Growers and spraying contractors work plots that are too steep, wet or small for a tractor, and knapsack spraying there is slow and exposes people to the chemicals. They need an electric quadcopter that sprays crops. It flies programmed lines, holds its height over sloping ground and detects obstacles ahead and behind.

A crew of two brings it on a farm pickup, sets it up at the field edge, and refills the tank and changes the battery many times a day. Packing and refilling must need no tools and leave no loose parts. Pesticide and fertiliser get everywhere, and the machine is hosed down each evening. Landings are on stubble and rough tracks, sometimes with a full tank.

The maker sells through farm machinery dealers, who repair it with ordinary hand tools. It is a mid-priced machine: cost matters, but a day lost in the spraying season matters more.

| Need | Target or limit |
|---|---|
| Yearly volume | 3,000 |
| Payload | 20 litres, 20 kg |
| Mass with battery, tank empty | at most 32 kg, a lift for two |
| Width and length in flight, over the rotor discs | at most 3.0 m each way |
| Packed for transport | at most 2.1 × 0.85 × 0.95 m high |
| Hover with a full tank, a fifth of the charge left | at least 7 min |
| Greatest lift | at least 1.5 times full weight |
| Spray flow at 3 bar | at least 4 L/min |
| Filling opening | at least 90 mm clear |
| Clearance under the middle | at least 120 mm |
| Landing load | twice full weight |
| Cleaning | low-pressure hose, daily |

## Design

## What has to be lifted

I budget 26.3 kg dry, so 46.3 kg full. Each rotor carries 46.3 × 9.81 / 4 = 114 N in hover. For gusts and climbs I size the structure for about 210 N per rotor. A landing at twice full weight puts 227 N on each leg.

## Blades between battery and motor

Hover power falls as the propeller grows, but shaft torque rises. At 881 mm I budget 6.5 kW at the battery. A 51.8 V, 22 Ah pack holds 1,140 Wh, and 80 % of that lasts 8.4 min.

| Main choice | Option | Outcome |
|---|---|---|
| Propeller | 711 mm | 6.5 × 881/711 = 8.1 kW, 6.8 min: too short |
| | **881 mm** | 8.4 min, about 4.5 N m in hover |
| | 1,016 mm | about 5.2 N m, over the motor's 4.8 N m rating; 48 mm between front and rear discs |
| Tank | slung under the frame | 473 mm tall on the same section; only 418 mm is free above the lowest fitting |
| | **through the middle** | lifts out upward, liquid near the centre |
| Packing | arms fold down | they reach 787 mm from a root 597 mm up: into the ground |
| | arms unplug | heavy connectors and loose parts |
| | **arms fold along the sides** | leads stay connected |
| Root lock | cross pin | 0.1 mm play over 40 mm is 1.8 mm at the rotor |
| | **threaded collar on a cone** | takes up its own play |

## A ring round the tank

Two moulded frames, front and rear, are joined by two aluminium box tubes, 50 × 25 × 2.5 mm. The tank drops between them and rests on the tubes. Its trunk holds about 13 litres and the wider head holds the rest. The neck is 105 mm clear inside. The battery stands in a well behind the tank. An acetal latch holds down each of them, and a pull on its tab frees it.

## Folding past each other

The front arms lie at 597 mm and the rear ones at 655 mm. Folded, one tube lies above the other with 18 mm between them, and 8 mm where a tube passes a collar. The rear arms fold first, with their nozzles swung up 95° on friction pivots to clear the front tubes. The propellers are turned to within 15° of the arms. Acetal clips hold the folded tubes.

## A root without play

The open tube lies in a half-round cradle on the hinge piece, with a half sleeve opposite. A hand-turned collar on a 52 × 6 square thread draws a 10° cone over both. Seven turns move it 42 mm. Its back edge then stands at 54 mm, just past the cradle's end at 53 mm. A leaf spring catches between the collar's ribs every 20°.

The tube is carbon, 40 mm outside and 36 inside. Where it leaves the cradle at full lift it sees 210 N × 666 mm / 2,161 mm³ = 65 MPa.

## Lift across nylon frames

Each hinge piece runs into the frame as two tongues, 59 mm apart. The lift pushes the upper one inward with up to 210 × 803 / 59 = 2.9 kN. Nylon side walls would bend and creep under that, so a 3 mm aluminium plate joins the left and right upper tongues. The lower tongues pull on the frame's floor, in hover with a steady 114 × 803 / 59 = 1.6 kN; how far the nylon creeps there and round the screws has to be worked out.

Stainless tubes round the M5 frame bolts take the preload, so the nylon is not squeezed.

## Rotor drive

| | Needed | Available |
|---|---|---|
| Torque, full hover | about 4.5 N m | 4.8 N m rated |
| Torque, full lift | about 8 N m | 10 N m peak |
| Speed, full lift | about 4,400 rpm | 100 rpm/V × 51.8 V = 5,180 rpm unloaded |
| Motor current in hover | 4.5 / 0.0955 = 47 A | 80 A controller |

The motor drives the propeller directly. Torque goes from magnet ring to bell to hub, so the 12 mm shaft carries lift but no drive torque. Two 6901 bearings locate it. The controller lies in the aluminium mount under the motor.

Each blade turns on a bronze bush and an 8 mm shoulder screw. I estimate its pull at 4.1 kN at full speed: 4,100 / (12 × 9) = 38 MPa on the nylon round the bush. That leaves out the notch at the eye and fatigue in damp nylon, so spin tests must show the blade's life.

## Spray line

Eight flat-fan tips of about 0.59 L/min at 3 bar give 4.7 L/min. The bought pump is rated at 8 L/min. Two nozzles hang on a yoke under each rotor. A silicone root lets them give way when they hit something.

## Landing gear

Legs, crossbars and skids are all 20 × 1.5 mm tube, joined by split tees. The skid is worst loaded, because its foam feet lie outside the legs: 227 N × 143 mm / 375 mm³ = 87 MPa at the tee's edge. The lowest central fitting is the ground radar, 145 mm up.

## Pieces and how they are made

At 3,000 a year, moulds and dies pay for shaped pieces. Flat and straight ones stay with saw, laser and milling cutter.

| Pieces | Material | Process and what it asks |
|---|---|---|
| Frames | PA6-GF30 | injection moulded; 3 mm walls, slides for sockets and windows |
| Sockets, tees, collars, sleeves, hoods, yokes, blades | PA6-GF30 | injection moulded; collar threads cut afterwards |
| Canopy, rear cover | ASA | straight-pull moulding, drafted skirts |
| Tank | HDPE | blow moulded, parted through neck and handle |
| Hinge pieces, arm ends | 6061-T6 | die forged, then machined; 6 mm corners in the hinge piece's deep hollow, for a long cutter |
| Mounts, clamps, motor castings, hubs | A380 | die cast with draft; working faces and bores machined where needed |
| Side members, gear tubes, nozzle stems | 6061-T6 | sawn, drilled where needed, anodised |
| Tie plates | 6061-T6 | laser cut, anodised |
| Rotor shafts | 303 stainless | turned from bar |
| Latches, arm clips | acetal | injection moulded |
| Avionics plate, antenna tray | phenolic laminate | cut from sheet |

Arm tubes, motor active parts, controllers, battery, pump, nozzles, radars, camera and avionics are bought.

## Current and leads

Hover draws 6,500 / 51.8 = 125 A at the budget, but 7,700 / 51.8 = 149 A with 15 % losses and 28.7 kg dry. One varnished board in the rear frame feeds all four motors. The front pairs run close together through the side members, so that their fields largely cancel and stay away from the compass. Motor leads run inside the arms, with a slack coil that pays out as the arm folds. Both bays have seals, and weep holes at their lowest points.

## Building and servicing

1. Join frames and side members; bolt on the leg sockets.
2. Screw in the hinge pieces; fit the board, then the tie plates.
3. Clamp on the landing gear and radars; fit avionics, pump and camera.
4. Pin each arm, slide on its collar, then add motor, nozzles and propeller.
5. Close the covers; drop in tank and battery, then screw on their latches from below.

A dealer changes an arm at one shoulder screw once its leads and hose are free. The motor lifts off four screws and unplugs as it goes.

## Check against the brief

| Target | Verdict |
|---|---|
| 3,000 a year | processes suit it; cost of pieces and tooling still to be worked out |
| 20 litres, 20 kg | met: 13 litres in the trunk; the other 7 fill the head, about 300 × 200 mm inside, to 117 of its 190 mm |
| 32 kg dry | met: 26.3 kg budget, perhaps 28.7 kg as built |
| 3.0 m in flight | met: 2.62 × 1.95 m |
| Packed size | missed on the road: about 1.87 × 0.75 × 0.86 m with the nozzles down and the propellers turned along the arms, but only the motors' magnets hold the propellers there |
| 7 min hover | 8.4 min at the 6.5 kW budget, but hover takes about 6.1 kW at the shafts (4 × 4.5 N m × 339 rad/s); with 15 % losses and 28.7 kg dry it is about 7 min, with no margin; less mass, or a larger pack with higher-rated motors to carry it, must provide one; to be tested |
| 1.5 times full weight | about 1.85 estimated, 1.75 at the heavier mass; motor speed under load at a fifth of the charge has to be worked out; to be tested |
| 4 L/min | 4.7 L/min by the tips' rating; pump flow at 3 bar to be tested |
| 90 mm opening | met: 105 mm |
| 120 mm clearance | met: 145 mm |
| Landing load | tubes hold on four feet, even loaded at the foam's end at 28.7 kg dry: 239 N × 239 mm / 375 mm³ = 152 MPa of 240 MPa yield; landing on one or two feet to be worked out; nylon tees and sockets to be tested |
| Daily hosing | to be tested, with the plastics' and finishes' resistance to pesticide and fertiliser |
| No tools or loose parts | met for refilling and battery changes: collars, latches and cap work by hand; open for packing until the propellers have holders |
| Programmed lines, height over slopes, obstacles | RTK positioning, a ground radar and radars ahead and behind are fitted; to be proved in flight |

What stays open, and what must still change:

- **Mass.** Metal arm ends, tie plates and heavy leads may use up 2.4 kg of margin and thin the motor's hover reserve: 4.5 × 48.7 / 46.3 = 4.7 N m of 4.8. Mass must come off, or a motor with a higher rating go in.
- **Arm root.** I estimate about 150 MPa in the cradle and arm end at full lift, close to the yield of die-cast A380. A break drops the aircraft, so both pieces are forged and machined in 6061-T6: 240 / 150 = 1.6 on a forging's least yield, at a higher price. They go first into fatigue testing. The root also tilts an estimated 0.9° in loaded hover.
- **No hold on the packed propellers.** One that turns square to its folded arm reaches 249 + 441 = 690 mm from the middle, where the packed width allows 425 mm. Each arm needs a captive holder for its blades, which the model doesn't have. It must go on without passing a blade's tip, its root must neither turn nor slide on the tube, and when slack it must stay below the blades, 87 mm above the tube's axis, in any position. Its shape has to be worked out, and its hold tried on a rough road.
- **No lock sensor.** The crew must see that all four collars are home. A loose one can let an arm fold in flight, so a switch at each hinge must keep the motors from starting until its collar is home, at the cost of four more leads and a flight controller with more sockets, as all twelve are taken. This need is missed. How a switch tells the collar's last part of a turn through dirt and spray, and which way the leads take, has to be worked out.
- **No stop button on the aircraft.** The radio disarms the motors, and pulling the battery isolates everything. A false start during refilling would hit the crew, so a latching switch on the tail must bar any start, whatever the radio says. This need is missed too: the switch's sealed seat, its lead and its socket on the flight controller have to be worked out. It has to be tested that neither this switch nor those at the collars can stop a motor in flight. The model that follows has none of these switches, and it can't be released without them.

design.py (build123d, millimetres) builds the pieces and their assembly, and ends with product, the parts list, where each made piece names the folder of its shop programs. Its other words: bodies: what moves as one, the first standing still; joins: how the copies of a body hold; joints: a tree, each at 0 in the pose drawn; flexible: thin and springy; stops: copies that meet at the end of a range; followers: pushed along until they touch; cables: drawn only; order: each copy with the way it comes from, and how far; show: about six seconds of the product at work; limbs: a latch, tab or flap that bends as part of its piece; yearly: how many are made in a year; spec: the ratings, loads, sizes and flows of such a product; drives: what moves each axis; tools: tool points with their payload; balances: it walks, flies, swims or balances. Part 1 of 5:

FILE: design.py
"""Folding four-rotor crop sprayer, 20 litres. The nose points to -y; the origin is on the floor between the legs."""
import math
from functools import cache

from build123d import *


# ---- General
WALL = 3  # frame mouldings
COVER_WALL = 2.2
DRAFT = 0.7  # mouldings
CAST_DRAFT = 2.5  # die castings
CLEAR_3, CLEAR_4, CLEAR_5 = 3.4, 4.5, 5.5  # clearance holes
PILOT_3, PILOT_4 = 2.3, 3.3  # for 2.9 and 4.2 thread-forming screws
LOCK_WASHER = 2.2  # thickness of a wedge-locking pair
SPLIT_GAP = 0.5  # each half of a clamp stands so far off the split

# ---- Arms. Arm axes: x outward along the tube from the pivot, y toward the side that it folds to, z up.
ARM_ANGLE = 25
ARM_ROOT_X = 218
FRONT_ROOT_Y, REAR_ROOT_Y = -218, 238
FRONT_ARM_Z, REAR_ARM_Z = 597, 655
ARM_REACH = 719  # pivot to rotor axis
ARM_D, ARM_BORE = 40, 36
TUBE_START, TUBE_END = 14, ARM_REACH + 14
PIVOT_OFFSET, PIVOT_D, EYE_D, EYE_BUSH, EYE_HALF, FORK_HALF = 22, 6, 15, 8, 12, 20
FOLD_ANGLE = 90 + ARM_ANGLE
FOLDED_X = ARM_ROOT_X + PIVOT_OFFSET * (1 + math.sin(math.radians(ARM_ANGLE)))
SOCKET_FACE, SOCKET_HALF, SOCKET_HIGH, SOCKET_DRAFT = -7, 33, 34, 1  # half width and half height
POCKET_HALF, POCKET_HIGH = SOCKET_HALF - WALL, SOCKET_HIGH - WALL
TANG_END, TANG_PLAY, TANG_SCREW_X, TANG_SCREW_Y = -50, 0.1, -36, 17
TONGUE_END, TONGUE_HIGH, TONGUE_HALF, TONGUE_CORNER = -102, 29.5, 20.5, -89  # the tang goes on into the frame as two tongues
TONGUE_SCREWS = [(-82, TANG_SCREW_Y), *((x, -TANG_SCREW_Y) for x in (-72, -84, -96))]
SEAT_END, TONGUE_HOLE = TANG_END - 2, 4.3  # ISO 273 fine, as the screws work in shear
TIE_THICK, TIE_CORNER = 3, 4  # a plate ties each pair of hinge pieces across the frame
LEAD_HOLE, BUSH_LONG = 8, 4.5  # where a thin lead passes through metal
WINDOW_X, TANG_LIP = -47, -60  # on the side of the fold the tang runs on to the pocket's wall
LOCK_D, LOCK_PITCH, LOCK_DEPTH, LOCK_FROM, LOCK_TO, LOCK_TURNS = 52, 6, 1.2, 15, 43, 7  # square thread 52 x 6
LOCK_PLAY = 0.2  # on the radius and on each flank
CONE_FROM, CONE_TO, CONE_ANGLE = 44, 53, 10  # the collar wedges cradle and sleeve onto the tube
COLLAR_FROM, COLLAR_TO, COLLAR_D, COLLAR_NOSE_D = 12, 68, 58, 48
DETENT_THICK, DETENT_R, DETENT_X, DETENT_RAMP, DETENT_NOSE, DETENT_FREE, DETENT_GIVES = 0.8, 3.2, 21, 45, 5, 15, 2  # a leaf that catches between the collar's ribs
CLIP_BAND, CLIP_ROOT, CLIP_OPENS = 2.5, 32, 5.8  # degrees from a jaw's crown back to its root, and that it can give
CLIP_Y, CLIP_WIDE, CLIP_MOUTH, CLIP_SCREW, CLIP_FOOT, FRONT_CLIP_Z = 119, 14, 36, 12, 3.4, 614
HOSE_D, HOSE_DROP, HOSE_CLIP_X, HOSE_LANE, HOSE_Z = 8, 27, 296, 128, 546

# ---- Frames and side members
FLOOR_Z = FRONT_ARM_Z - SOCKET_HIGH
DECK_Z = 590  # ceiling of the pump recess
RECESS_HALF, RECESS_Y, TUNNEL_HALF = 108, -258, 60
BAY_Y = 99  # the tank's opening reaches so far each way
MEMBER_X, MEMBER_W, MEMBER_H, MEMBER_R, MEMBER_END = 139, 25, 50, 3, 159
MEMBER_WALL, MEMBER_Z, CRUSH_D, CRUSH_WALL = 2.5, FLOOR_Z + WALL + 1, 8, 1.2
MEMBER_SIDE_PLAY, MEMBER_HEADROOM = 0.2, 0.7  # in the frames' windows; a member bears on its pads only
SIDE_X, SIDE_LEAN = 167, 1.5
NOSE, NOSE_CORNER, SIDE_CORNER = (0, -355, 707), (117, -318, 692), (SIDE_X, -186, 641)
BACK_CORNER, RIDGE_CORNER, CHIN = (SIDE_X, -BAY_Y, SIDE_CORNER[2]), (99, -168, 751), (0, -323, DECK_Z)
CANOPY_LIP, SEAL_THICK, SEAL_FREE = 5, 1.5, 1.9
CANOPY_SCREWS = [(64, -325), (136.6, -255), (163, -152)]
POD_TOP, POD_FROM, POD_TO, SHIELD_PROUD = 606, 64, 122, 1.4
REAR_RIM_Z = REAR_ARM_Z + SOCKET_HIGH
REAR_HALF, REAR_CORNER_Y, TAIL_HALF, TAIL_ROOT_Y, TAIL_Y = 163, 268, 52, 306, 338
REAR_RISE_Y, REAR_RISE = 165, 19  # the floor climbs from here, degrees
REAR_DECK_Z, STEP_Y = REAR_ARM_Z - SOCKET_HIGH, 174  # behind the step, a deck carries on the floors of the arm sockets
WELL_HALF, WELL_Y, GUIDE_PLAY = 103, 208, 0.3  # battery well
FRONT_TIE_POSTS, REAR_TIE_POSTS, DECK_TIES = [(20, -186), (96, -186)], [(58, 226)], (-221, -124)
WEEP_X, WEEP_Y, WEEP_D = 118, 112, 3  # drains at the lowest points of both bays
LATCH_HALF, LATCH_THICK, LATCH_FOOT, LATCH_SCREW, LATCH_DROP = 12, 3, 21, (13.5, 7), 55  # one holds the battery down and one the tank
LATCH_GAP, LATCH_BITE, LATCH_PLAY, LATCH_TAB, LATCH_RELEASE = 3.5, 6, 0.8, 18, 8  # the release in degrees
COVER_TOP, TAIL_TOP, COVER_OPEN_HALF, COVER_OPEN_Y, PLUG_OPEN_HALF, PLUG_OPEN_Y = 712, 730, 112, 216, 46, 246
COVER_SCREWS, COVER_SIDE_SCREW, REAR_SEAL_FREE = [(24, 312)], (157.5, 152), 2.4

# ---- Landing gear
TRACK, SKID_Z, SKID_LONG = 573, 22, 780
GEAR_D, GEAR_WALL, LEG_LEAN, LEG_Y, LEG_BOLT = 20, 1.5, 15, 129, 21
CROSSBAR_Z = 188
SLEEVE_D, SLEEVE_LONG = 2 * SKID_Z, 192
TEE_D, TEE_RUN, TEE_BRANCH, TEE_BOSS = 26, 22, 44, 8
LEG_SOCKET_LONG, LEG_FLANGE, LEG_EAR_X, LEG_EAR_HALF, LEG_EARS = 58, 4, 16, 5, (-30, -50)
RADAR_WIDE, RADAR_DEEP, RADAR_FOOT, RADAR_TOP, RADAR_SCREW_X, RADAR_SCREW_Z = 72, 26, 168, 252, 24, 16
SHEET, BEND_R, BRACKET_CORNER, BRACKET_GABLE, RADAR_SHELF_Z, SHELF_SCREW_Y = 2, 2, 5, 8, 160, 20

# ---- Tank
TANK_WALL, TANK_EDGE, TANK_BLEND, TANK_DRAFT = 2.6, 8, 3, 1.2
TANK_FLOOR, TANK_SEAT = 298, MEMBER_Z + MEMBER_H
TRUNK_HALF, TRUNK_Y, TRUNK_CHAMFER, TRUNK_REAR_CHAMFER, BAND_HALF, BAND_STEP = 125.8, 98.3, 22, 40, 40, 10
TANK_TOP = (0, -30, 815)
NECK_Y, NECK_Z, NECK_TILT, NECK_D, NECK_HIGH = -110, 800, 12, 110, 43
NECK_PITCH, NECK_RIDGE, NECK_THREAD_Z = 8, 1.6, 23
CAP_FOOT, CAP_WALL, CAP_PLAY, GASKET_THICK = 15, 2.8, 0.35, 2
HANDLE_D, HANDLE_FRONT, HANDLE_REAR, HANDLE_Z = 22, -28, 74, 843
DRAIN_X, DRAIN_Y, DRAIN_HOLE, DRAIN_THREAD, DRAIN_PITCH, DRAIN_LONG, DRAIN_CAP_D = 84, -50, 24, 42, 3, 26, 50

# ---- Motors. Motor axes: origin where the rotor's axis meets the tube's, x outward, z up.
MOUNT_FLOOR, MOUNT_RIM, MOUNT_WALL, MOUNT_APOTHEM, MOUNT_NECK = 20.5, 42, 2.5, 47, 32
MOUNT_FROM, MOUNT_TO, SADDLE_HALF = -96, 47, 23.5
CLAMP_SCREWS = [(x, y) for x in (-84, -42, 4) for y in (-26.5, 26.5)]
CLAMP_EAR = 9
BASE_SCREWS = [(x, y) for x in (-22, 22) for y in (-32, 32)]
BASE_D, BASE_THICK = 100, 3
BASE_PAD = 4  # tapped bosses on top of the flange, whose underside is one flat seat
BASE_WEEPS = (45, 135, 225, 315)  # degrees round the rim, where holes drain the trough under the stator
HOOD_SCREWS = [(-58, -26), (-58, 26)]
STATOR_D, STATOR_BORE, STATOR_Z, STATOR_STACK = 96, 62, 57, 20  # 9620 stator
BEARING_BORE, BEARING_D, BEARING_WIDE, BEARING_Z, BEARING_GAP = 12, 24, 6, 45, 18  # 6901
BEARING_TOP = BEARING_Z + 2 * BEARING_WIDE + BEARING_GAP
CIRCLIP_D, CIRCLIP_THICK, BASE_TOP = 25.2, 1.2, 79  # DIN 472 24 x 1.2
BELL_D, RING_BORE, RING_FOOT, RING_TOP, BELL_TOP, BELL_BOSS_D, BELL_BOSS_Z = 104, 100, 55, 79, 83.5, 46, 93.5
SHAFT_HEAD_D, SHAFT_HEAD, SHAFT_PRESS, SHAFT_END = 16, 2, 0.04, BEARING_Z + 0.4
SHAFT_PLAY = 0.01  # g6 in the bearings, so that the bell goes in and comes out by hand
HUB_SCREWS = [(x, y) for x in (-10.5, 10.5) for y in (-10.5, 10.5)]
HUB_PLATE, HUB_HALF, BLADE_PIVOT, BLADE_ROOT, BLADE_ROOT_R, NYLON_THICK = 4.6, 17, 34, 6.4, 16.5, 1
BLADE_BOSS, BLADE_BOSS_D = 9, 19  # round the bush
BLADE_PIN, BLADE_BUSH, BLADE_SHOULDER, BLADE_WASHER = 8, 12, 20, 20  # the bolt's shoulder is 0.2 shorter than the hub, so that its nut sets the friction
HUB_HIGH = HUB_PLATE + NYLON_THICK + BLADE_BOSS / 2
BLADE_NECK, BLADE_HEEL, BLADE_FOLD, PROP_D = 17, -16.1, 90, 881  # 34.7 inch propeller
# Blade stations: radius, leading edge, trailing edge, thickness, pitch angle, land at the edges
BLADE_ROWS = [(BLADE_PIVOT + HUB_HALF, BLADE_NECK, -BLADE_NECK, BLADE_ROOT, 0, 4), (66, 17, -17, 6.2, 7, 2.6), (90, 23, -31, 5.7, 16, 1.4), (120, 27, -47, 5.2, 19, 1),
              (160, 27, -46, 4.8, 16, 1), (220, 25, -39, 4.4, 12, 1), (290, 22, -31, 3.8, 9, 1), (360, 18, -23, 3.1, 7, 1), (415, 13, -17, 2.4, 6, 1), (PROP_D / 2, 3, -13, 1.8, 6, 1)]
LENS_D, LENS_SPIGOT, LENS_LONG, LENS_WALL, LENS_LUG = 52, 10, 21, 2, 1.8

# ---- Nozzles. Axes as for the motors; the stem hangs on the side away from the fold.
STEM_X, STEM_OFFSET, ADAPTER_LONG, ADAPTER_SCREW = -112, 45, 28, 26
ROOT_TOP, ROOT_D, ROOT_HALF, ROOT_FOOT, ROOT_PIN_Z = -6, 24, 20, -58, -47
ROOT_BEND_Z, ROOT_BEND, ROOT_SQUEEZE, ROOT_SPACER, CHEEK, CHEEK_R = -19, 95, 1, 7, 4, 10  # the root swings up on a friction pivot for folding
ROOT_PIVOT_HOLE = 4.1
ROOT_KNOCK = 70  # a blow the other way forces the root's heel past its pad, and the nozzle gives way so far
STEM_D, STEM_WALL, STEM_TOP, STEM_FOOT, STEM_PIN_Z = 18, 1.5, -35, -172, -166
YOKE_HALF, YOKE_TOP, YOKE_EYE_TOP, YOKE_EYE_FOOT, NOZZLE_SHANK = 100, -146, -203, -216, 12
NOZZLE_CAP_Z, NOZZLE_TOP = -264, YOKE_EYE_TOP + 0.85  # leaves 1.15 under the elbow for its O-ring

# ---- Electrics and pump
BOARD_LONG, BOARD_WIDE, BOARD_THICK, BOARD_HOLE_X, BOARD_HOLE_Y = 124, 62, 3.2, 27, 26
BOARD_AT = (0, 265, 634)
STANDOFFS = [(x, y) for x in (-48, 48) for y in (-248, -186)]
STANDOFF_Z, STANDOFF_LONG = 603, 40
PUMP_AT, PUMP_SCREWS = (42, -172, DECK_Z), [(x, y) for x in (-18, 30) for y in (-36, 36)]
PUMP_AXIS, PUMP_PORT, PORT_DROP = -38, 46, -58
METER_AT, METER_SCREW, METER_HALF, MANIFOLD_Y, MANIFOLD_HALF = (0, -240, DECK_Z), 23, 22, -278, 66
CAMERA_AT, CAMERA_WIDE, CAMERA_SCREW = (0, -302, 556), 104, 22
BATTERY_HALF, BATTERY_FRONT, BATTERY_DEEP, BATTERY_FOOT, BATTERY_TOP = 101, 105, 100, 462, 752
PLUG_Y, PLUG_PIN_X, PLUG_SCREW, PLUG_HALF, PLUG_DEEP, PLUG_BARREL, PLUG_LUG_Z = 228, 14, 31, 38, 20, 16, 675
GROMMETS, AERIAL_AT, AERIAL_STUD = [(-66, -145), (-36, -272)], (88, -240), 6
GROMMET_HOLE, GROMMET_LEAD, SOCKET_DEEP, PLUG_PITCH, ROUND_SOCKET = 14, 2.4, 3, 14, 6.2  # 8 mm bullet plugs for the motors, M5 round plugs for sensors
MODULE_SIZES = {"Flight controller": (76, 48, 18, (4.5, 12.5)), "Power module": (36, 52, 16, (7,)), "Receiver": (36, 52, 14, (7,)), "Positioning module": (60, 30, 16, (7,))}  # and their rows of sockets
MAST_HIGH, MAST_D, ANTENNA_D, ANTENNA_HIGH = 44, 14, 24, 58


# ---------------------------------------------------------------- modelling helpers
def tan(degrees):
    return math.tan(math.radians(degrees))


def sin(degrees):
    return math.sin(math.radians(degrees))


def cos(degrees):
    return math.cos(math.radians(degrees))


def facet(a, b, c, toward):
    """The plane through three corners, facing the way given."""
    a, b, c = Vector(a), Vector(b), Vector(c)
    normal = (b - a).cross(c - a)
    return Plane(a, z_dir=normal if normal.dot(Vector(toward)) > 0 else -normal)


def side(a, b, toward, lean=0.0):
    """An upright plane through a and b that faces the way given; its top leans out by lean."""
    along = Vector(b) - Vector(a)
    out = Vector(along.Y, -along.X, 0).normalized()
    out = out if out.dot(Vector(toward)) > 0 else -out
    return facet(a, b, Vector(a) + out * tan(lean) + Vector(0, 0, 1), toward)


def facing(point, way):
    return Plane(point, z_dir=way)


def both(*planes):
    """Each plane and its mirror image in x."""
    flip = lambda v: (-v.X, v.Y, v.Z)
    return [*planes, *(Plane(flip(p.origin), z_dir=flip(p.z_dir)) for p in planes)]


def faceted(planes, inset=0.0):
    """The convex solid behind all the planes, each moved in by inset."""
    solid = Solid.make_box(4000, 4000, 4000, Plane((-2000, -2000, -2000)))
    for plane in planes:
        solid = solid.split(plane.offset(-inset), keep=Keep.BOTTOM)
    return solid.solid()


def softened(planes, radius, inset=0.0):
    """The same with every edge rounded."""
    return faceted(planes, radius).offset_3d([], radius - inset, kind=Kind.ARC)


def creases(shape):
    """The edges at which two faces meet at an angle."""
    normals = {}
    for face in shape.faces():
        for edge in face.edges():
            normals.setdefault(edge, []).append(face.normal_at(edge @ 0.5))
    return [edge for edge, pair in normals.items() if len(pair) == 2 and pair[0].get_angle(pair[1]) > 3]


def rod(a, b, d, end_d=None):
    """A round bar from a to b, tapered if it has a second diameter."""
    a, b = Vector(a), Vector(b)
    if end_d in (None, d):
        return Solid.make_cylinder(d / 2, (b - a).length, Plane(a, z_dir=b - a))
    return Solid.make_cone(d / 2, end_d / 2, (b - a).length, Plane(a, z_dir=b - a))


def post(x, y, top, foot, d, draft=DRAFT):
    """A drafted boss or core pin that is d across at its free end, top."""
    return rod((x, y, top), (x, y, foot), d, d + 2 * abs(top - foot) * tan(draft))


def block(x0, x1, y0, y1, z0, z1):
    return Solid.make_box(abs(x1 - x0), abs(y1 - y0), abs(z1 - z0), Plane((min(x0, x1), min(y0, y1), min(z0, z1))))


def outline(points, plane=Plane.XY, radius=0.0):
    """A polygon on a plane, with its corners rounded."""
    area = sum(a[0] * b[1] - a[1] * b[0] for a, b in zip(points, [*points[1:], points[0]]))
    with BuildSketch(plane) as sketch:
        Polygon(*(points if area > 0 else points[::-1]), align=None)
        if radius:
            fillet(sketch.vertices(), radius)
    return sketch.sketch


def prism(points, z0, z1, draft=0.0, plane=Plane.XY):
    """A polygon at z0 drawn out to z1; it narrows on the way by draft."""
    way = 1 if sum(a[0] * b[1] - a[1] * b[0] for a, b in zip(points, [*points[1:], points[0]])) > 0 else -1
    step, far = abs(z1 - z0) * tan(draft) * way, []
    for a, b, c in zip([points[-1], *points], points, [*points[1:], points[0]]):
        p, q = (Vector(b) - Vector(a)).normalized(), (Vector(c) - Vector(b)).normalized()
        far.append(Vector(b) + Vector(-p.Y - q.Y, p.X + q.X) * (step / (1 + p.dot(q))))
    rings = [[Vector(x, y, z0) for x, y in points], [Vector(v.X, v.Y, z1) for v in far]]
    near, far = ([plane.from_local_coords(v) for v in ring] for ring in rings)
    walls = [[near[k - 1], near[k], far[k], far[k - 1]] for k in range(len(points))]
    return Solid(Shell([Face(Wire.make_polygon(ring)) for ring in (near, far, *walls)])).fix()


def rectangle(x0, x1, y0, y1):
    return [(x0, y0), (x1, y0), (x1, y1), (x0, y1)]


def symmetric(half):
    """A closed outline from its right half."""
    return [*half, *((-x, y) for x, y in half[::-1] if x)]


def turned(profile):
    """A body of revolution about z from (radius, z) corners."""
    return Solid.revolve(Face(Wire.make_polygon([(r, 0, z) for r, z in profile])), 360, Axis.Z)


def rib(a, b, top, foot, thick=1.6, draft=0.5):
    """A drafted rib between two points in plan."""
    a, b = Vector(a), Vector(b)
    across = Vector(a.Y - b.Y, b.X - a.X).normalized() * (thick / 2)
    return prism([(v.X, v.Y) for v in (a - across, b - across, b + across, a + across)], top, foot, -draft)


def pair(*shapes):
    """Each shape and its mirror image in x."""
    return [*shapes, *(s.mirror(Plane.YZ) for s in shapes)]


def arm_place(sx, sy):
    """An arm's axes, with z up. sx: right 1, left -1. sy: rear 1, front -1."""
    root = (sx * ARM_ROOT_X, REAR_ROOT_Y, REAR_ARM_Z) if sy > 0 else (sx * ARM_ROOT_X, FRONT_ROOT_Y, FRONT_ARM_Z)
    return Location(Plane(root, x_dir=(sx * cos(ARM_ANGLE), sy * sin(ARM_ANGLE), 0), z_dir=(0, 0, 1)))


def hinge_place(sx, sy):
    """The same, turned over where needed so that y points to the side that the arm folds to."""
    return arm_place(sx, sy) * Rot(0 if sx * sy < 0 else 180, 0, 0)


def pointing(point, way, x_dir=None):
    """A place whose z points the way given."""
    return Location(Plane(point, x_dir=x_dir, z_dir=way))


def spot(place, x=0.0, y=0.0, z=0.0):
    return (place * Pos(x, y, z)).position


def heading(place, x=0.0, y=0.0, z=1.0):
    return spot(place, x, y, z) - place.position


def hole(at, along, d, depth, **more):
    """A drilled hole. More: tap and tap_depth, ream, countersink."""
    return {"at": tuple(Vector(at)), "along": tuple(Vector(along).normalized()), "d": d, "depth": depth, **more}


def bores(holes):
    """What these holes take out, with the drill's point and threads at their major diameter."""
    out = []
    for h in holes:
        r, deep = h.get("ream", h["d"]) / 2, h["depth"]
        profile = [(r, 0), (r, deep), (0, deep + r / tan(59)), (0, 0)]
        if "tap" in h:
            profile = [(h["tap"] / 2, 0), (h["tap"] / 2, h["tap_depth"]), (r, h["tap_depth"]), *profile[1:]]
        out.append(pointing(h["at"], h["along"]) * turned(profile))
    return out


# ---------------------------------------------------------------- arm sockets of both frames
SOCKET_PLAN = [(SOCKET_FACE, -SOCKET_HALF), (SOCKET_FACE, SOCKET_HALF), (-100, 54), (-110, 20), (-75, -SOCKET_HALF - 0.5)]
ALONG_X = Plane.YZ  # sketches on it are (y, z), drawn out along x


def far_wall(x):
    """The pocket's wall on the side of the fold runs square to the frame's side, the way that its slide leaves."""
    return POCKET_HALF + (TANG_LIP - SOCKET_FACE) * tan(SOCKET_DRAFT) + (x - TANG_LIP) * tan(ARM_ANGLE + SOCKET_DRAFT)


def between_decks(plan):
    """A plan drawn out between the socket's floor and its roof."""
    return prism(plan, -40, 40) & prism(rectangle(-80, 80, -POCKET_HIGH, POCKET_HIGH), SOCKET_FACE, -110, SOCKET_DRAFT, ALONG_X)


def socket_housing():
    """The box that takes a hinge piece, with a recessed gusset on the side that the arm folds to."""
    with BuildPart() as housing:
        nose = [Vector(a) + (Vector(a) - Vector(b)) * 0.05 for a, b in ((SOCKET_PLAN[0], SOCKET_PLAN[-1]), SOCKET_PLAN[1:3])]
        add(prism([*((v.X, v.Y) for v in nose), *SOCKET_PLAN[2:]], SOCKET_HIGH, -SOCKET_HIGH, SOCKET_DRAFT))
        split(bisect_by=ALONG_X.offset(SOCKET_FACE), keep=Keep.BOTTOM)
        add(between_decks([(SOCKET_FACE, 70), (-105, 70), (-105, far_wall(-105) + 5.3), (WINDOW_X, far_wall(WINDOW_X) + 2.4), (SOCKET_FACE, far_wall(WINDOW_X) + 2.4)]), mode=Mode.SUBTRACT)
    return housing.part


def socket_pocket():
    inner = -84
    return between_decks([(SOCKET_FACE, -POCKET_HALF), (SOCKET_FACE, 60), (WINDOW_X, 60), (WINDOW_X, far_wall(WINDOW_X)), (inner, far_wall(inner)), (inner, (SOCKET_FACE - inner) * tan(SOCKET_DRAFT) - POCKET_HALF)])


def on_sockets(shape, sy):
    """A feature drawn in arm axes, on the right and left arm of that end."""
    return pair(arm_place(1, sy) * (shape if sy < 0 else shape.mirror(Plane.XZ)))


def socket_holes(sy):
    """For the hinge piece's screws, and in front for the antenna's lead."""
    rows = [(y, z, CLEAR_4) for y in (-TANG_SCREW_Y, TANG_SCREW_Y) for z in (1, -1)] + ([(0, 1, LEAD_HOLE + 1)] if sy < 0 else [])
    tongues = [hole(spot(arm_place(sx, sy), x, -sx * sy * y, -SOCKET_HIGH - 1), (0, 0, 1), TONGUE_HOLE, 8) for sx in (1, -1) for x, y in TONGUE_SCREWS]
    return tongues + [hole(spot(arm_place(sx, sy), TANG_SCREW_X, y, z * (SOCKET_HIGH + 2)), (0, 0, -z), d, 10) for sx in (1, -1) for y, z, d in rows]


def tongue_pads(sy):
    """The lower tongue of each hinge piece is screwed down on a pad."""
    half = TONGUE_HALF + 2
    plan = [(SEAT_END - 0.5, -half), (SEAT_END - 0.5, half), (TONGUE_CORNER, half), (TONGUE_END - 1, half - 13), (TONGUE_END - 1, -half)]
    return on_sockets(prism(plan, -TONGUE_HIGH, 1 - SOCKET_HIGH), sy)


def tie_z(sy):
    return arm_place(1, sy).position.Z + TONGUE_HIGH


def tie_screws(sy):
    return [(p.X, p.Y) for sx in (1, -1) for x, y in TONGUE_SCREWS for p in [spot(arm_place(sx, sy), x, -sx * sy * y)]]


def both_sides(points):
    return [(s * x, y) for x, y in points for s in (1, -1)]


def member_cheeks(sy, inner):
    """Webs that tie the floor under each side member to the walls beside it."""
    half = MEMBER_W / 2 + 1
    return pair(*(rib((a, sy * y), (b, sy * y), top, FLOOR_Z + 1, 2.4) for y in (LEG_Y - LEG_BOLT + 8, MEMBER_END - 3)
                  for a, b, top in ((inner, MEMBER_X - half, DECK_Z), (MEMBER_X + half, SIDE_X, DECK_Z - 4))))


def weep_holes(sy):
    return pair(post(WEEP_X, sy * (WEEP_Y - 3), FLOOR_Z - 1, FLOOR_Z + WALL + 1, WEEP_D, 0))


def wall_x(sy, z):
    """The outside of a frame's side wall at that height."""
    return SIDE_X - (SIDE_CORNER[2] - z) * tan(SIDE_LEAN) if sy < 0 else REAR_HALF - (REAR_RIM_Z - z) * tan(SIDE_LEAN)


def clip_seat(sy):
    """Where an arm clip is screwed to the right side wall: the front frame holds the rear arm, and the rear frame the front one."""
    z = FRONT_CLIP_Z if sy < 0 else FRONT_ARM_Z
    return Vector(wall_x(sy, z), sy * CLIP_Y, z)


def clip_holes(sy):
    seat = clip_seat(sy)
    return [hole((sx * (seat.X + 2), seat.Y + y, seat.Z), (-sx, 0, 0), CLEAR_4, 8) for sx in (1, -1) for y in (-CLIP_SCREW, CLIP_SCREW)]


def member_seat(sy):
    """The pads under the side members."""
    return pair(prism(rectangle(MEMBER_X - 10, MEMBER_X + 10, sy * (BAY_Y + 2), sy * (MEMBER_END - 0.5)), MEMBER_Z, FLOOR_Z + 1, -DRAFT))


def member_window(x, y0, y1):
    with BuildPart() as window:
        with BuildSketch(Plane.XZ.offset(-y0)):
            with Locations((x, MEMBER_Z + (MEMBER_H + MEMBER_HEADROOM) / 2)):
                RectangleRounded(MEMBER_W + 2 * MEMBER_SIDE_PLAY, MEMBER_H + MEMBER_HEADROOM, MEMBER_R)
        extrude(amount=y0 - y1)
    return window.part


def member_windows(sy):
    return [member_window(s * MEMBER_X, sy * (BAY_Y - 1), sy * (BAY_Y + 6)) for s in (1, -1)]


def leg_bolt_holes(sy):
    """With the way for a radar's lead between them."""
    return pair(*(post(MEMBER_X, sy * LEG_Y + y, FLOOR_Z - 1, MEMBER_Z + 1, d) for y, d in ((-LEG_BOLT, CRUSH_D + 0.1), (0, LEAD_HOLE + 2), (LEG_BOLT, CRUSH_D + 0.1))))


def board_screws(at):
    return [(at[0] + x, at[1] + y) for x in (-BOARD_HOLE_X, BOARD_HOLE_X) for y in (-BOARD_HOLE_Y, BOARD_HOLE_Y)]


# ---------------------------------------------------------------- front frame and canopy
def rim_z(y):
    """The front frame's rim falls from the nose to the side corners, and runs level from there."""
    fall = (NOSE[2] - SIDE_CORNER[2]) / (SIDE_CORNER[1] - NOSE[1])
    return SIDE_CORNER[2] - CANOPY_LIP + fall * max(SIDE_CORNER[1] - y, 0)


def above_rim(lift=0.0):
    ys = (-500, SIDE_CORNER[1], 0)
    return prism([*((y, rim_z(y) + lift) for y in ys), (0, 900), (-500, 900)], -400, 400, plane=ALONG_X)


NOSE_FACET = facet(NOSE, NOSE_CORNER, CHIN, (0, -1, 0))
FRONT_WALLS = both(NOSE_FACET, side(NOSE_CORNER, SIDE_CORNER, (1, 0, 0), 2), side(SIDE_CORNER, BACK_CORNER, (1, 0, 0), SIDE_LEAN)) + [
    side(BACK_CORNER, (0, -BAY_Y, BACK_CORNER[2]), (0, 1, 0), DRAFT), facing((0, 0, FLOOR_Z), (0, 0, -1)), facing((0, 0, 800), (0, 0, 1))]
RECESS_PLAN = symmetric([(TUNNEL_HALF, -380), (TUNNEL_HALF, RECESS_Y - 26), (RECESS_HALF, RECESS_Y + 10), (RECESS_HALF, -80)])
POD_PLAN = [(POD_FROM, -290), (POD_FROM + 4, -311), (POD_TO - 2, -294), (POD_TO + 3, -270)]


def recess(grow):
    """The hollow under the front frame for pump and camera."""
    plan = prism(RECESS_PLAN, FLOOR_Z - 1, DECK_Z + grow, 3)
    return plan.offset_3d([], grow, kind=Kind.INTERSECTION) & block(-200, 200, -400, 0, FLOOR_Z - 1, DECK_Z + grow) if grow else plan


@cache
def front_room():
    return faceted(FRONT_WALLS, WALL) - recess(WALL)


def pod():
    """A ribbed cheek beside the camera, with a sloping top."""
    with BuildPart() as cheek:
        add(prism(POD_PLAN, FLOOR_Z, POD_TOP + 8))
        split(bisect_by=facing((POD_FROM, -311, POD_TOP - 4), (0.1, -0.35, 1)), keep=Keep.BOTTOM)
        a, b = Vector(POD_PLAN[1]), Vector(POD_PLAN[2])
        for share in (0.25, 0.5, 0.75):
            p = a + (b - a) * share
            add(prism([(p.X - 3.5, p.Y - 4), (p.X + 3.5, p.Y - 4), (p.X + 2, p.Y + 2.4), (p.X - 2, p.Y + 1.2)], FLOOR_Z - 1, POD_TOP + 9), mode=Mode.SUBTRACT)
    return cheek.part


def nose_shield():
    """A raised panel on the nose, from under the rim down to the cheeks."""
    top, foot = Vector(NOSE_CORNER) + Vector(-11, -1, -14), Vector(POD_FROM + 24, -301, POD_TOP)
    return faceted([NOSE_FACET.offset(SHIELD_PROUD), facing(NOSE_FACET.offset(-1).origin, -NOSE_FACET.z_dir), facing((0, 0, 0), (-1, 0, 0)), facing((0, CHIN[1], DECK_Z + 3), (0, -0.6, -1)),
                    facet(top, foot, top + Vector(-1, -1, 0), (1, 0, 0)), facet(top, Vector(NOSE) + Vector(0, 4, -15), top + Vector(0, -1, -1), (0, 0, 1))])


POD_CORE_PLAN = [(POD_FROM + 4.5, -294), (POD_FROM + 6.5, -305), (POD_TO - 5, -290), (POD_TO - 3, -279)]
POD_LINING = [(POD_FROM + 1.5, -292), (POD_FROM + 4.5, -307), (POD_TO - 3, -291.5), (POD_TO, -275.5)]


def pod_core():
    return prism(POD_CORE_PLAN, FLOOR_Z, POD_TOP - 8, DRAFT)


def canopy_boss_z(y):
    return rim_z(y - 5) + SEAL_THICK


def canopy_pilots():
    return pair(*(post(x, y, canopy_boss_z(y) - 16, canopy_boss_z(y) + 1, PILOT_3 - 0.2, 0.5) for x, y in CANOPY_SCREWS))


def front_pilots():
    """Blind holes from below for the pump, the flow meter and the camera's bracket: x, y, diameter."""
    return [*((PUMP_AT[0] + x, PUMP_AT[1] + y, PILOT_4) for x, y in PUMP_SCREWS),
            *((METER_AT[0] + x, METER_AT[1], PILOT_3) for x in (-METER_SCREW, METER_SCREW)),
            *((x, CAMERA_AT[1], PILOT_3) for x in (-CAMERA_SCREW, CAMERA_SCREW))]


def front_undercores():
    """All that the lower half of the mould forms inside the front frame's outline."""
    return [recess(0), *pair(pod_core()), *(post(x, y, DECK_Z + 11, DECK_Z - 1, d, 0) for x, y, d in front_pilots())]


@cache
def front_frame_moulding():
    deck = DECK_Z + WALL
    with BuildPart() as inside:
        for x, y, d in front_pilots():
            add(post(x, y, DECK_Z + 13.5, deck - 1, d + 4.6))
        for x, y in both_sides(FRONT_TIE_POSTS):
            add(post(x, y, tie_z(-1), deck - 1, 6.2, 0.5))
        add(pair(prism(POD_LINING, FLOOR_Z + 1, POD_TOP - 5.5, DRAFT)))  # shuts the cheeks off from the bay
        add(member_cheeks(-1, RECESS_HALF))
        for x, y in STANDOFFS:
            add(post(x, y, STANDOFF_Z, deck - 1, 8.5))
        for x, y in CANOPY_SCREWS:
            add(pair(post(x, y, canopy_boss_z(y), FLOOR_Z + 1, 5.2, 0.5)))
        for y in (*DECK_TIES, -172):  # crossed ribs on the deck
            add(rib((-RECESS_HALF, y), (RECESS_HALF, y), deck + 7, deck - 1, 2))
        for x in (-82, -6, 82):
            add(rib((x, DECK_TIES[0]), (x, -BAY_Y - 2), deck + 5, deck - 1))
        add(pair(rib((RECESS_HALF + 1, -246), (SIDE_X, -246), deck - 2, FLOOR_Z + 1, 2)))  # webs from the deck to the side walls
        add(faceted(FRONT_WALLS, 1) - recess(1), mode=Mode.INTERSECT)
    with BuildPart() as frame:
        add(faceted(FRONT_WALLS))
        add(on_sockets(socket_housing() & faceted([facing((SOCKET_FACE, 0, SOCKET_HIGH - 0.8), (tan(DRAFT), 0, 1))]), -1))
        add(pair(pod(), nose_shield()))
        add(above_rim(), mode=Mode.SUBTRACT)
        add(front_room(), mode=Mode.SUBTRACT)
        add(inside.part.solids())
        add(member_seat(-1))
        add(on_sockets(socket_pocket(), -1), mode=Mode.SUBTRACT)
        add([pad & faceted(FRONT_WALLS, WALL) for pad in tongue_pads(-1)])
        add([*front_undercores(), *member_windows(-1), *leg_bolt_holes(-1), *weep_holes(-1)], mode=Mode.SUBTRACT)
        add([rib((-RECESS_HALF - 1, y), (RECESS_HALF + 1, y), FLOOR_Z, DECK_Z + 1, 3.4) for y in DECK_TIES])  # carry the floor's pull across the recess
        add(canopy_pilots(), mode=Mode.SUBTRACT)
        add([post(x, y, tie_z(-1) - 24, tie_z(-1) + 1, PILOT_3 - 0.3, 0.5) for x, y in both_sides(FRONT_TIE_POSTS)], mode=Mode.SUBTRACT)
        add([post(x, y, STANDOFF_Z - 8, STANDOFF_Z + 1, 4, 0) for x, y in STANDOFFS], mode=Mode.SUBTRACT)  # heat-set inserts
        add([post(x, y, DECK_Z - 1, deck + 1, GROMMET_HOLE, 0) for x, y in GROMMETS], mode=Mode.SUBTRACT)
        add(pair(post(*AERIAL_AT, DECK_Z - 1, deck + 1, AERIAL_STUD + 0.3, 0)), mode=Mode.SUBTRACT)
    return frame.part


def front_frame_holes():
    return socket_holes(-1) + clip_holes(-1)


@cache
def make_front_frame():
    with BuildPart() as frame:
        add(front_frame_moulding())
        add(bores(front_frame_holes()), mode=Mode.SUBTRACT)
    return frame.part


NOSE_SETBACK = 1.6  # brings the skirt over the rim, under which the nose slopes back
CANOPY_SKIRT = both(side(NOSE, NOSE_CORNER, (0, -1, 0), -2).offset(-NOSE_SETBACK), side(NOSE_CORNER, SIDE_CORNER, (1, 0, 0), -2), side(SIDE_CORNER, BACK_CORNER, (1, 0, 0), -2)) + [
    side(BACK_CORNER, (0, -BAY_Y, BACK_CORNER[2]), (0, 1, 0), -2)]
CANOPY_ROOF = both(facet(NOSE, NOSE_CORNER, RIDGE_CORNER, (0, 0, 1)), facet(NOSE_CORNER, SIDE_CORNER, RIDGE_CORNER, (0, 0, 1)), facet(SIDE_CORNER, BACK_CORNER, RIDGE_CORNER, (0, 0, 1))) + [
    facet(BACK_CORNER, (0, -BAY_Y, BACK_CORNER[2]), RIDGE_CORNER, (0, 0, 1))]
CANOPY_PLANES = CANOPY_SKIRT + CANOPY_ROOF + [facing((0, 0, 600), (0, 0, -1))]


def canopy_wells():
    """Wells for the screw heads, with their clearance holes."""
    return [s for x, y in CANOPY_SCREWS for s in pair(post(x, y, canopy_boss_z(y) + 2, 780, 6.2) + post(x, y, canopy_boss_z(y) - 1, canopy_boss_z(y) + 3, CLEAR_3, 0))]


def canopy_boss_room():
    return pair(*(post(x, y, canopy_boss_z(y), canopy_boss_z(y) - 8, 5.7) for x, y in CANOPY_SCREWS))


@cache
def make_canopy():
    with BuildPart() as canopy:
        add(softened(CANOPY_PLANES, 2.6))
        add(faceted(CANOPY_PLANES, COVER_WALL), mode=Mode.SUBTRACT)
        add(above_rim(SEAL_THICK), mode=Mode.INTERSECT)
        for x, y in CANOPY_SCREWS:
            add(pair(post(x, y, canopy_boss_z(y), 780, 9.4) & faceted(CANOPY_PLANES, 1)))
        add([*canopy_wells(), *canopy_boss_room()], mode=Mode.SUBTRACT)
    return canopy.part


@cache
def make_canopy_seal():
    """Lies on the rim; a lip inside the wall keeps it there."""
    with BuildPart() as lip:
        add(faceted(FRONT_WALLS, WALL + 0.05))
        add(above_rim(-3), mode=Mode.INTERSECT)
    with BuildPart() as seal:
        add(faceted(FRONT_WALLS))
        add(above_rim(), mode=Mode.INTERSECT)
        add(lip.part)
        add([faceted(FRONT_WALLS, WALL + 1.5), above_rim(SEAL_FREE)], mode=Mode.SUBTRACT)
        add(pair(*(post(x, y, 720, 600, 5.9, 0) for x, y in CANOPY_SCREWS)), mode=Mode.SUBTRACT)
    return seal.part


# ---------------------------------------------------------------- rear frame and its cover
def at_rim(x, y):
    return (x, y, REAR_RIM_Z)


REAR_UNDER = [facing((0, 0, FLOOR_Z), (0, 0, -1)), facing((0, REAR_RISE_Y, FLOOR_Z), (0, sin(REAR_RISE), -cos(REAR_RISE))), facing((0, 0, 800), (0, 0, 1))]


def rear_sides(lean):
    main = both(side(at_rim(REAR_HALF, BAY_Y), at_rim(REAR_HALF, REAR_CORNER_Y), (1, 0, 0), lean), side(at_rim(REAR_HALF, REAR_CORNER_Y), at_rim(TAIL_HALF, TAIL_ROOT_Y), (0, 1, 0), lean))
    tail = both(side(at_rim(TAIL_HALF, TAIL_ROOT_Y), at_rim(TAIL_HALF - 3, TAIL_Y - 9), (1, 0, 0), lean), side(at_rim(TAIL_HALF - 3, TAIL_Y - 9), at_rim(0, TAIL_Y), (0, 1, 0), lean))
    return main + [side(at_rim(0, BAY_Y), at_rim(1, BAY_Y), (0, -1, 0), math.copysign(DRAFT, lean))], tail + [side(at_rim(0, COVER_OPEN_Y + 4), at_rim(1, COVER_OPEN_Y + 4), (0, -1, 0), min(lean, 0))]


def rear_body(inset):
    main, tail = rear_sides(SIDE_LEAN)
    return faceted(main + REAR_UNDER, inset) + faceted(tail + REAR_UNDER, inset)


def battery_well(grow):
    """The well widens downward; its thin front wall parts it from the tank."""
    return faceted(both(side(at_rim(WELL_HALF, 0), at_rim(WELL_HALF, 1), (1, 0, 0), -DRAFT)) + [
        side(at_rim(0, WELL_Y), at_rim(1, WELL_Y), (0, 1, 0), -DRAFT), facing(at_rim(0, BAY_Y + 5.3), (0, -1, tan(0.55))), facing((0, 0, 500), (0, 0, -1)), facing((0, 0, 850), (0, 0, 1))], -grow)


def over_deck(drop):
    """All above the rear deck and before its step, lowered by drop."""
    top, step = REAR_DECK_Z + WALL - drop, STEP_Y + drop
    return prism([(0, top - 70), (step - 70 * tan(0.6), top - 70), (step, top), (400, top), (400, 800), (0, 800)], -300, 300, plane=ALONG_X)


@cache
def rear_room():
    main, tail = rear_sides(SIDE_LEAN)
    return (faceted(main + REAR_UNDER, WALL) + faceted(tail + REAR_UNDER[::2], WALL) - battery_well(WALL)) & over_deck(0)


def rear_recess():
    """The hollow under the deck; the walls go on down round it as a skirt."""
    main, tail = rear_sides(-0.5)
    bounds, inset = [facing((0, 0, FLOOR_Z - 12), (0, 0, -1)), facing((0, 0, 700), (0, 0, 1)), facing((0, TAIL_Y - 3, 0), (0, 1, tan(0.5)))], 6.4
    well = faceted(both(facing((WELL_HALF + 4.2, 0, REAR_DECK_Z), (1, 0, -tan(0.5)))) + [facing((0, WELL_Y + 4.2, REAR_DECK_Z), (0, 1, -tan(0.5)))])
    gap = prism(rectangle(-LATCH_HALF - 3, LATCH_HALF + 3, WELL_Y - 2, WELL_Y + 8), REAR_DECK_Z, FLOOR_Z - 5, -DRAFT)  # for the battery's latch
    return faceted(main + bounds, inset) + faceted(tail + bounds, inset) - over_deck(WALL) - well + gap


def battery_guides():
    """Rails on all four walls of the well."""
    y0, y1, x = BATTERY_FRONT - GUIDE_PLAY, BATTERY_FRONT + BATTERY_DEEP + GUIDE_PLAY, BATTERY_HALF + GUIDE_PLAY
    ends = [((x - 3, y), (WELL_HALF + 3, y)) for y in (y0 + 20, y1 - 20)] + [((70, y0 + 3), (70, BAY_Y + 1.5)), ((70, y1 - 3), (70, WELL_Y + 3))]
    way = prism(rectangle(-x, x, y0, y1), REAR_RIM_Z + 1, FLOOR_Z - 2, -0.15)
    return pair(*((rib(a, b, REAR_RIM_Z, FLOOR_Z - 1, 3.4, -0.5) - way) & rear_body(0) for a, b in ends))


TOWER_D = 13
BATTERY_LATCH = Pos(0, BATTERY_FRONT + BATTERY_DEEP + LATCH_GAP, REAR_DECK_Z) * Rot(0, 0, 90)


def latch_screws(place):
    return [place * Pos(LATCH_SCREW[0], s * LATCH_SCREW[1], -LATCH_THICK) for s in (1, -1)]


def rear_towers():
    """Bosses on hollow towers that stand on the deck: x, y, top."""
    return [*((x, y, tie_z(1)) for x, y in both_sides(REAR_TIE_POSTS)), *((x, y, REAR_RIM_Z) for x, y in both_sides(COVER_SCREWS))]


def rear_undercores():
    """The towers' hollows, and the pilot holes for the latch."""
    return [*(post(x, y, top - 12, REAR_DECK_Z - 1, TOWER_D - 4.6, 0.5) for x, y, top in rear_towers()),
            *(post(p.position.X, p.position.Y, REAR_DECK_Z + 8.5, REAR_DECK_Z - 1, PILOT_3, 0) for p in latch_screws(BATTERY_LATCH))]


def rear_pilots():
    tops = [*rear_towers(), *((x, y, BOARD_AT[2]) for x, y in board_screws(BOARD_AT)), *((x, y, REAR_RIM_Z) for x, y in both_sides([COVER_SIDE_SCREW]))]
    return [post(x, y, top - 9.5, top + 1, PILOT_3, 0) for x, y, top in tops]


@cache
def rear_frame_moulding():
    deck = REAR_DECK_Z + WALL
    with BuildPart() as inside:
        for x, y, top in rear_towers():
            add([post(x, y, top, top - 11, 6.5, 0.5), post(x, y, top - 9.5, deck - 1, TOWER_D, 0.5)])
        add([post(x, y, BOARD_AT[2], deck - 1, 6.2) for x, y in board_screws(BOARD_AT)])
        add([post(p.position.X, p.position.Y, REAR_DECK_Z + 11, deck - 1, 6.5) for p in latch_screws(BATTERY_LATCH)])
        add(pair(post(*COVER_SIDE_SCREW, REAR_RIM_Z, FLOOR_Z + 1, 5.2, 0.5)))
        for y in (248, 278):  # crossed ribs on the deck
            add(rib((-REAR_HALF, y), (REAR_HALF, y), deck + 5, deck - 1))
        for x in (-96, 0, 96):
            add(rib((x, WELL_Y), (x, TAIL_Y), deck + 4, deck - 1))
        add(member_cheeks(1, WELL_HALF))
        add(rear_body(1) - battery_well(1), mode=Mode.INTERSECT)
    with BuildPart() as frame:
        add(rear_body(0))
        add(on_sockets(socket_housing(), 1))
        split(bisect_by=Plane.XY.offset(REAR_RIM_Z), keep=Keep.BOTTOM)
        add([rear_room(), battery_well(0), rear_recess()], mode=Mode.SUBTRACT)
        add(inside.part.solids())
        add([*member_seat(1), *battery_guides()])
        add(on_sockets(socket_pocket(), 1), mode=Mode.SUBTRACT)
        add([pad & rear_body(WALL) for pad in tongue_pads(1)])
        add([*member_windows(1), *leg_bolt_holes(1), *weep_holes(1), *rear_undercores(), *rear_pilots()], mode=Mode.SUBTRACT)
    return frame.part


def rear_frame_holes():
    return socket_holes(1) + clip_holes(1)


@cache
def make_rear_frame():
    with BuildPart() as frame:
        add(rear_frame_moulding())
        add(bores(rear_frame_holes()), mode=Mode.SUBTRACT)
    return frame.part


def cover_body(inset):
    """The rear cover's outside, or with inset the room under it: a ridge round the battery, a raised tail and a wing on each arm socket."""
    main, tail = rear_sides(-2)
    low, lip = facing((0, 0, REAR_RIM_Z - 10), (0, 0, -1)), REAR_RIM_Z + 4
    main += both(facing((REAR_HALF, 0, lip), (1, 0, 1)), facing((REAR_HALF, REAR_CORNER_Y, lip), (0.32, 0.95, 0.9))) + [
        facing((0, 0, COVER_TOP), (0, 0, 1)), facing((0, BAY_Y, lip + 6), (0, -1, 1.6)), low]
    tail += both(facing((TAIL_HALF + 2, TAIL_ROOT_Y, COVER_TOP), (1, 0.1, 0.5)), facing((0, TAIL_Y, lip + 10), (0.18, 1, 0.7))) + [facing((0, 0, TAIL_TOP), (0, 0, 1)), low]
    corners = [spot(arm_place(1, 1), x, -y, SOCKET_HIGH) for x, y in SOCKET_PLAN]
    middle = sum(corners, Vector()) / len(corners)
    wing = [side(a, b, (a + b) / 2 - middle, -2) for a, b in zip(corners, [*corners[1:], corners[0]])]
    wing += [facing(corners[0] + Vector(0, 0, 5), heading(arm_place(1, 1), 0.1, 0, 1)), low]
    opening = [side(at_rim(0, COVER_OPEN_Y), at_rim(1, COVER_OPEN_Y), (0, 1, 0), 4), *both(side(at_rim(COVER_OPEN_HALF, 0), at_rim(COVER_OPEN_HALF, 1), (1, 0, 0), 8))]
    notch = [side(at_rim(0, PLUG_OPEN_Y), at_rim(1, PLUG_OPEN_Y), (0, 1, 0), 3), *both(side(at_rim(PLUG_OPEN_HALF, 0), at_rim(PLUG_OPEN_HALF, 1), (1, 0, 0), 2))]
    bounds = [facing((0, 0, 600), (0, 0, -1)), facing((0, 0, 800), (0, 0, 1)), facing((0, 0, 0), (0, -1, 0))]
    with BuildPart() as body:
        add([faceted(main, inset), faceted(tail, inset), *pair(faceted(wing, inset))])
        add([faceted(opening + bounds, -inset), faceted(notch + bounds, -inset)], mode=Mode.SUBTRACT)
    return body.part


def cover_screws():
    """x, y and the clearance hole of each screw: two on each wing, shared with the hinge piece, two in the tail and one on each side."""
    wings = [spot(arm_place(sx, 1), TANG_SCREW_X, y) for sx in (1, -1) for y in (-TANG_SCREW_Y, TANG_SCREW_Y)]
    return [*((p.X, p.Y, CLEAR_4) for p in wings), *((x, y, CLEAR_3) for x, y in both_sides([*COVER_SCREWS, COVER_SIDE_SCREW]))]


def cover_wells():
    return [post(x, y, REAR_RIM_Z + COVER_WALL, 760, 2 * d - 0.6) + post(x, y, REAR_RIM_Z - 1, REAR_RIM_Z + 3, d, 0) for x, y, d in cover_screws()]


SILL_Z = REAR_RIM_Z + SEAL_THICK
SILL_PLAN = symmetric([(PLUG_OPEN_HALF + 1, PLUG_OPEN_Y + 1), (PLUG_OPEN_HALF + 1, COVER_OPEN_Y + 1), (COVER_OPEN_HALF + 1, COVER_OPEN_Y + 1), (COVER_OPEN_HALF + 1, BAY_Y + 1), (WELL_HALF, BAY_Y + 1), (WELL_HALF, WELL_Y)])

def plug_window(play):
    """Where the battery's socket stands up through the seal and the cover."""
    return Pos(0, PLUG_Y, REAR_RIM_Z - 1) * case(2 * (PLUG_HALF + play), PLUG_DEEP + 2 * play, 6, 6, 0.5)


@cache
def make_rear_cover():
    with BuildPart() as cover:
        add(cover_body(0))
        add(cover_body(COVER_WALL), mode=Mode.SUBTRACT)
        split(bisect_by=Plane.XY.offset(SILL_Z), keep=Keep.TOP)
        add(prism(SILL_PLAN, SILL_Z, SILL_Z + COVER_WALL))  # the battery's shoulders rest on it, and it floors the plug's notch
        inner = cover_body(1)
        add([post(x, y, REAR_RIM_Z, 760, 2 * d + 2.6) & inner for x, y, d in cover_screws()])  # the bosses set the seal's squeeze
        add([*cover_wells(), plug_window(0.3)], mode=Mode.SUBTRACT)
    return cover.part


@cache
def make_rear_seal():
    """Follows the cover's edge, and lies under its sill and round the battery's socket."""
    with BuildPart() as seal:
        with BuildSketch(Plane.XY.offset(REAR_RIM_Z)):
            add(Pos(0, 0, -SILL_Z) * (cover_body(0) & Plane.XY.offset(SILL_Z)))
            add(Pos(0, 0, -SILL_Z) * (cover_body(COVER_WALL + 0.8) & Plane.XY.offset(SILL_Z)), mode=Mode.SUBTRACT)
            add(outline(SILL_PLAN))
        extrude(amount=REAR_SEAL_FREE)
        add([plug_window(0), *(post(x, y, REAR_RIM_Z - 1, REAR_RIM_Z + 4, 2 * d + 2.6, 0) for x, y, d in cover_screws())], mode=Mode.SUBTRACT)
    return seal.part


FRONT_TIE_PLAN = symmetric([(149, -212), (160.5, -180), (160.5, -160.5)])
REAR_TIE_PLAN = symmetric([(108, 212.5), (126, 179), (159, 179), (159, 234), (92, 264)])


def tie_holes(sy):
    """x, y and diameter."""
    posts = [(x, y, CLEAR_3) for x, y in both_sides(FRONT_TIE_POSTS if sy < 0 else REAR_TIE_POSTS)]
    others = [(x, y, 8) for x, y in STANDOFFS if y > FRONT_TIE_PLAN[0][1]] if sy < 0 else [(s * x, PLUG_Y, d) for s in (1, -1) for x, d in ((PLUG_PIN_X, PLUG_BARREL + 1), (PLUG_SCREW, CLEAR_4))]
    return [*((x, y, TONGUE_HOLE) for x, y in tie_screws(sy)), *posts, *others]


def tie_plate(sy, plan):
    """Screwed on the upper tongues of two hinge pieces, it takes the push of the rotors' lift."""
    with BuildPart() as plate:
        with BuildSketch():
            add(outline(plan, radius=TIE_CORNER))
            for x, y, d in tie_holes(sy):
                with Locations((x, y)):
                    Circle(d / 2, mode=Mode.SUBTRACT)
        extrude(amount=TIE_THICK)
    return plate.part


@cache
def make_front_tie_plate():
    return tie_plate(-1, FRONT_TIE_PLAN)


@cache
def make_rear_tie_plate():
    return tie_plate(1, REAR_TIE_PLAN)


@cache
def latch_moulding():
    """Hangs from z = 0, with its hook toward -x. The load pushes the hook aside on its way down; a pull on the tab frees it."""
    reach, t, hook = LATCH_GAP + LATCH_BITE, LATCH_THICK, -LATCH_DROP
    side_view = [(0, 0), (0, hook + 15), (-reach, hook + 2), (-reach, hook), (0, hook), (0, hook - 6), (5, hook - LATCH_TAB), (5 + t, hook - LATCH_TAB + 1), (t, hook - 5.4), (t, -t - 2), (t + 2, -t), (LATCH_FOOT, -t), (LATCH_FOOT, 0)]
    with BuildPart() as latch:
        add(prism(side_view, 0, LATCH_HALF, 0.5, Plane.XZ))
        add(prism([(-0.4, hook + 2.4), (-0.4, hook + 10.4), (-6.2, hook + 2.4)], 1.2, LATCH_HALF + 1, -0.5, Plane.XZ), mode=Mode.SUBTRACT)
        mirror(about=Plane.XZ)
    return latch.part


def latch_holes():
    return [hole((LATCH_SCREW[0], s * LATCH_SCREW[1], 1), (0, 0, -1), CLEAR_3, LATCH_THICK + 3) for s in (1, -1)]


@cache
def make_latch():
    with BuildPart() as latch:
        add(latch_moulding())
        add(bores(latch_holes()), mode=Mode.SUBTRACT)
    return latch.part


TANK_LATCH = Pos(-TRUNK_HALF - LATCH_GAP, 0, MEMBER_Z) * Rot(0, 0, 180)


def member_holes():
    """Each bolt has a wider hole below, for its crush tube; the tank's latch is screwed under the middle of one member."""
    bolts = [hole((0, s * LEG_Y + y, z), (0, 0, way), d, 7) for s in (1, -1) for y in (-LEG_BOLT, LEG_BOLT) for z, way, d in ((MEMBER_H + 1, -1, CLEAR_5), (-1, 1, CRUSH_D + 0.1))]
    latch = [hole((p.position.X + MEMBER_X, p.position.Y, -1), (0, 0, 1), PILOT_3, 5) for p in latch_screws(TANK_LATCH)]
    return bolts + latch + [hole((0, s * LEG_Y, -1), (0, 0, 1), LEAD_HOLE, 8) for s in (1, -1)]


CRUSH_FROM, CRUSH_TO = FLOOR_Z - LEG_FLANGE - MEMBER_Z, MEMBER_H - MEMBER_WALL  # through leg socket, floor and member, so that no nylon takes the preload


@cache
def make_crush_tube():
    return ring(CRUSH_D - 2 * CRUSH_WALL, CRUSH_D, CRUSH_FROM, CRUSH_TO)


@cache
def make_side_member():
    with BuildPart() as member:
        with BuildSketch(Plane.XZ):
            with Locations((0, MEMBER_H / 2)):
                RectangleRounded(MEMBER_W, MEMBER_H, MEMBER_R)
                RectangleRounded(MEMBER_W - 2 * MEMBER_WALL, MEMBER_H - 2 * MEMBER_WALL, MEMBER_R - MEMBER_WALL, mode=Mode.SUBTRACT)
        extrude(amount=MEMBER_END, both=True)
        add(bores(member_holes()), mode=Mode.SUBTRACT)
    return member.part


# ---------------------------------------------------------------- arm hinge
CRADLE_BORE, CRADLE_FROM, CRADLE_STOCK = ARM_D + 0.05, 10, 0.5
SLEEVE_R = LOCK_D / 2 - LOCK_DEPTH  # the arm end's half sleeve passes under the collar's thread
AXIS_X = Rot(0, 90, 0)  # lays a body of revolution along x
CONE_TIP_R = SLEEVE_R - (CONE_TO - CONE_FROM) * tan(CONE_ANGLE)
WAY_Y, WAY_D, WAY_FROM, WAY_TO = -2, 26, SOCKET_FACE - 4, SOCKET_FACE + 3  # for the motor's leads
HOLLOW_R = 6  # of the cutter that mills the hinge piece's hollow
ARM_LEADS = [(WAY_Y + 4, 3.4, 5), (WAY_Y + 4, -3.4, 5), (WAY_Y - 2, 0, 3)]  # plus, minus and signal where they pass the hinge: y, z, diameter


def hinge_hollow():
    """The room in the tang and between its tongues, milled from their end, less the ribs that take its screws."""
    with BuildPart() as hollow:
        with BuildSketch(ALONG_X.offset(TONGUE_END - 1)):
            RectangleRounded(2 * (POCKET_HALF - 3.2), 2 * (TONGUE_HIGH - 7), HOLLOW_R)
            RectangleRounded(2 * (2 * TANG_SCREW_Y - TONGUE_HALF), 2 * (TONGUE_HIGH - 2.5), HOLLOW_R)
        extrude(amount=WAY_FROM - TONGUE_END + 1)
    return hollow.part


def hinge_eye_room():
    return prism(rectangle(13.6, 40, -EYE_HALF - 0.1, EYE_HALF + 0.1), SOCKET_FACE - 1, SOCKET_FACE + 4, -1, ALONG_X)


def hinge_cable_way():
    return rod((WAY_FROM, WAY_Y, 0), (WAY_TO + 1, WAY_Y, 0), WAY_D, WAY_D + 1)


def square_groove(inner, outer, start, wide, turns, pitch=LOCK_PITCH):
    """The groove of a right-hand square thread about z, turn by turn; its lower flank leaves +x at z = start."""
    section = Face(Wire.make_polygon([(inner, 0, 0), (outer, 0, 0), (outer, 0, wide), (inner, 0, wide)]))
    turn = Solid.sweep(section, Wire([Edge.make_helix(pitch, pitch, inner)]), is_frenet=True)
    return [Pos(0, 0, start + k * pitch) * turn for k in range(turns)]
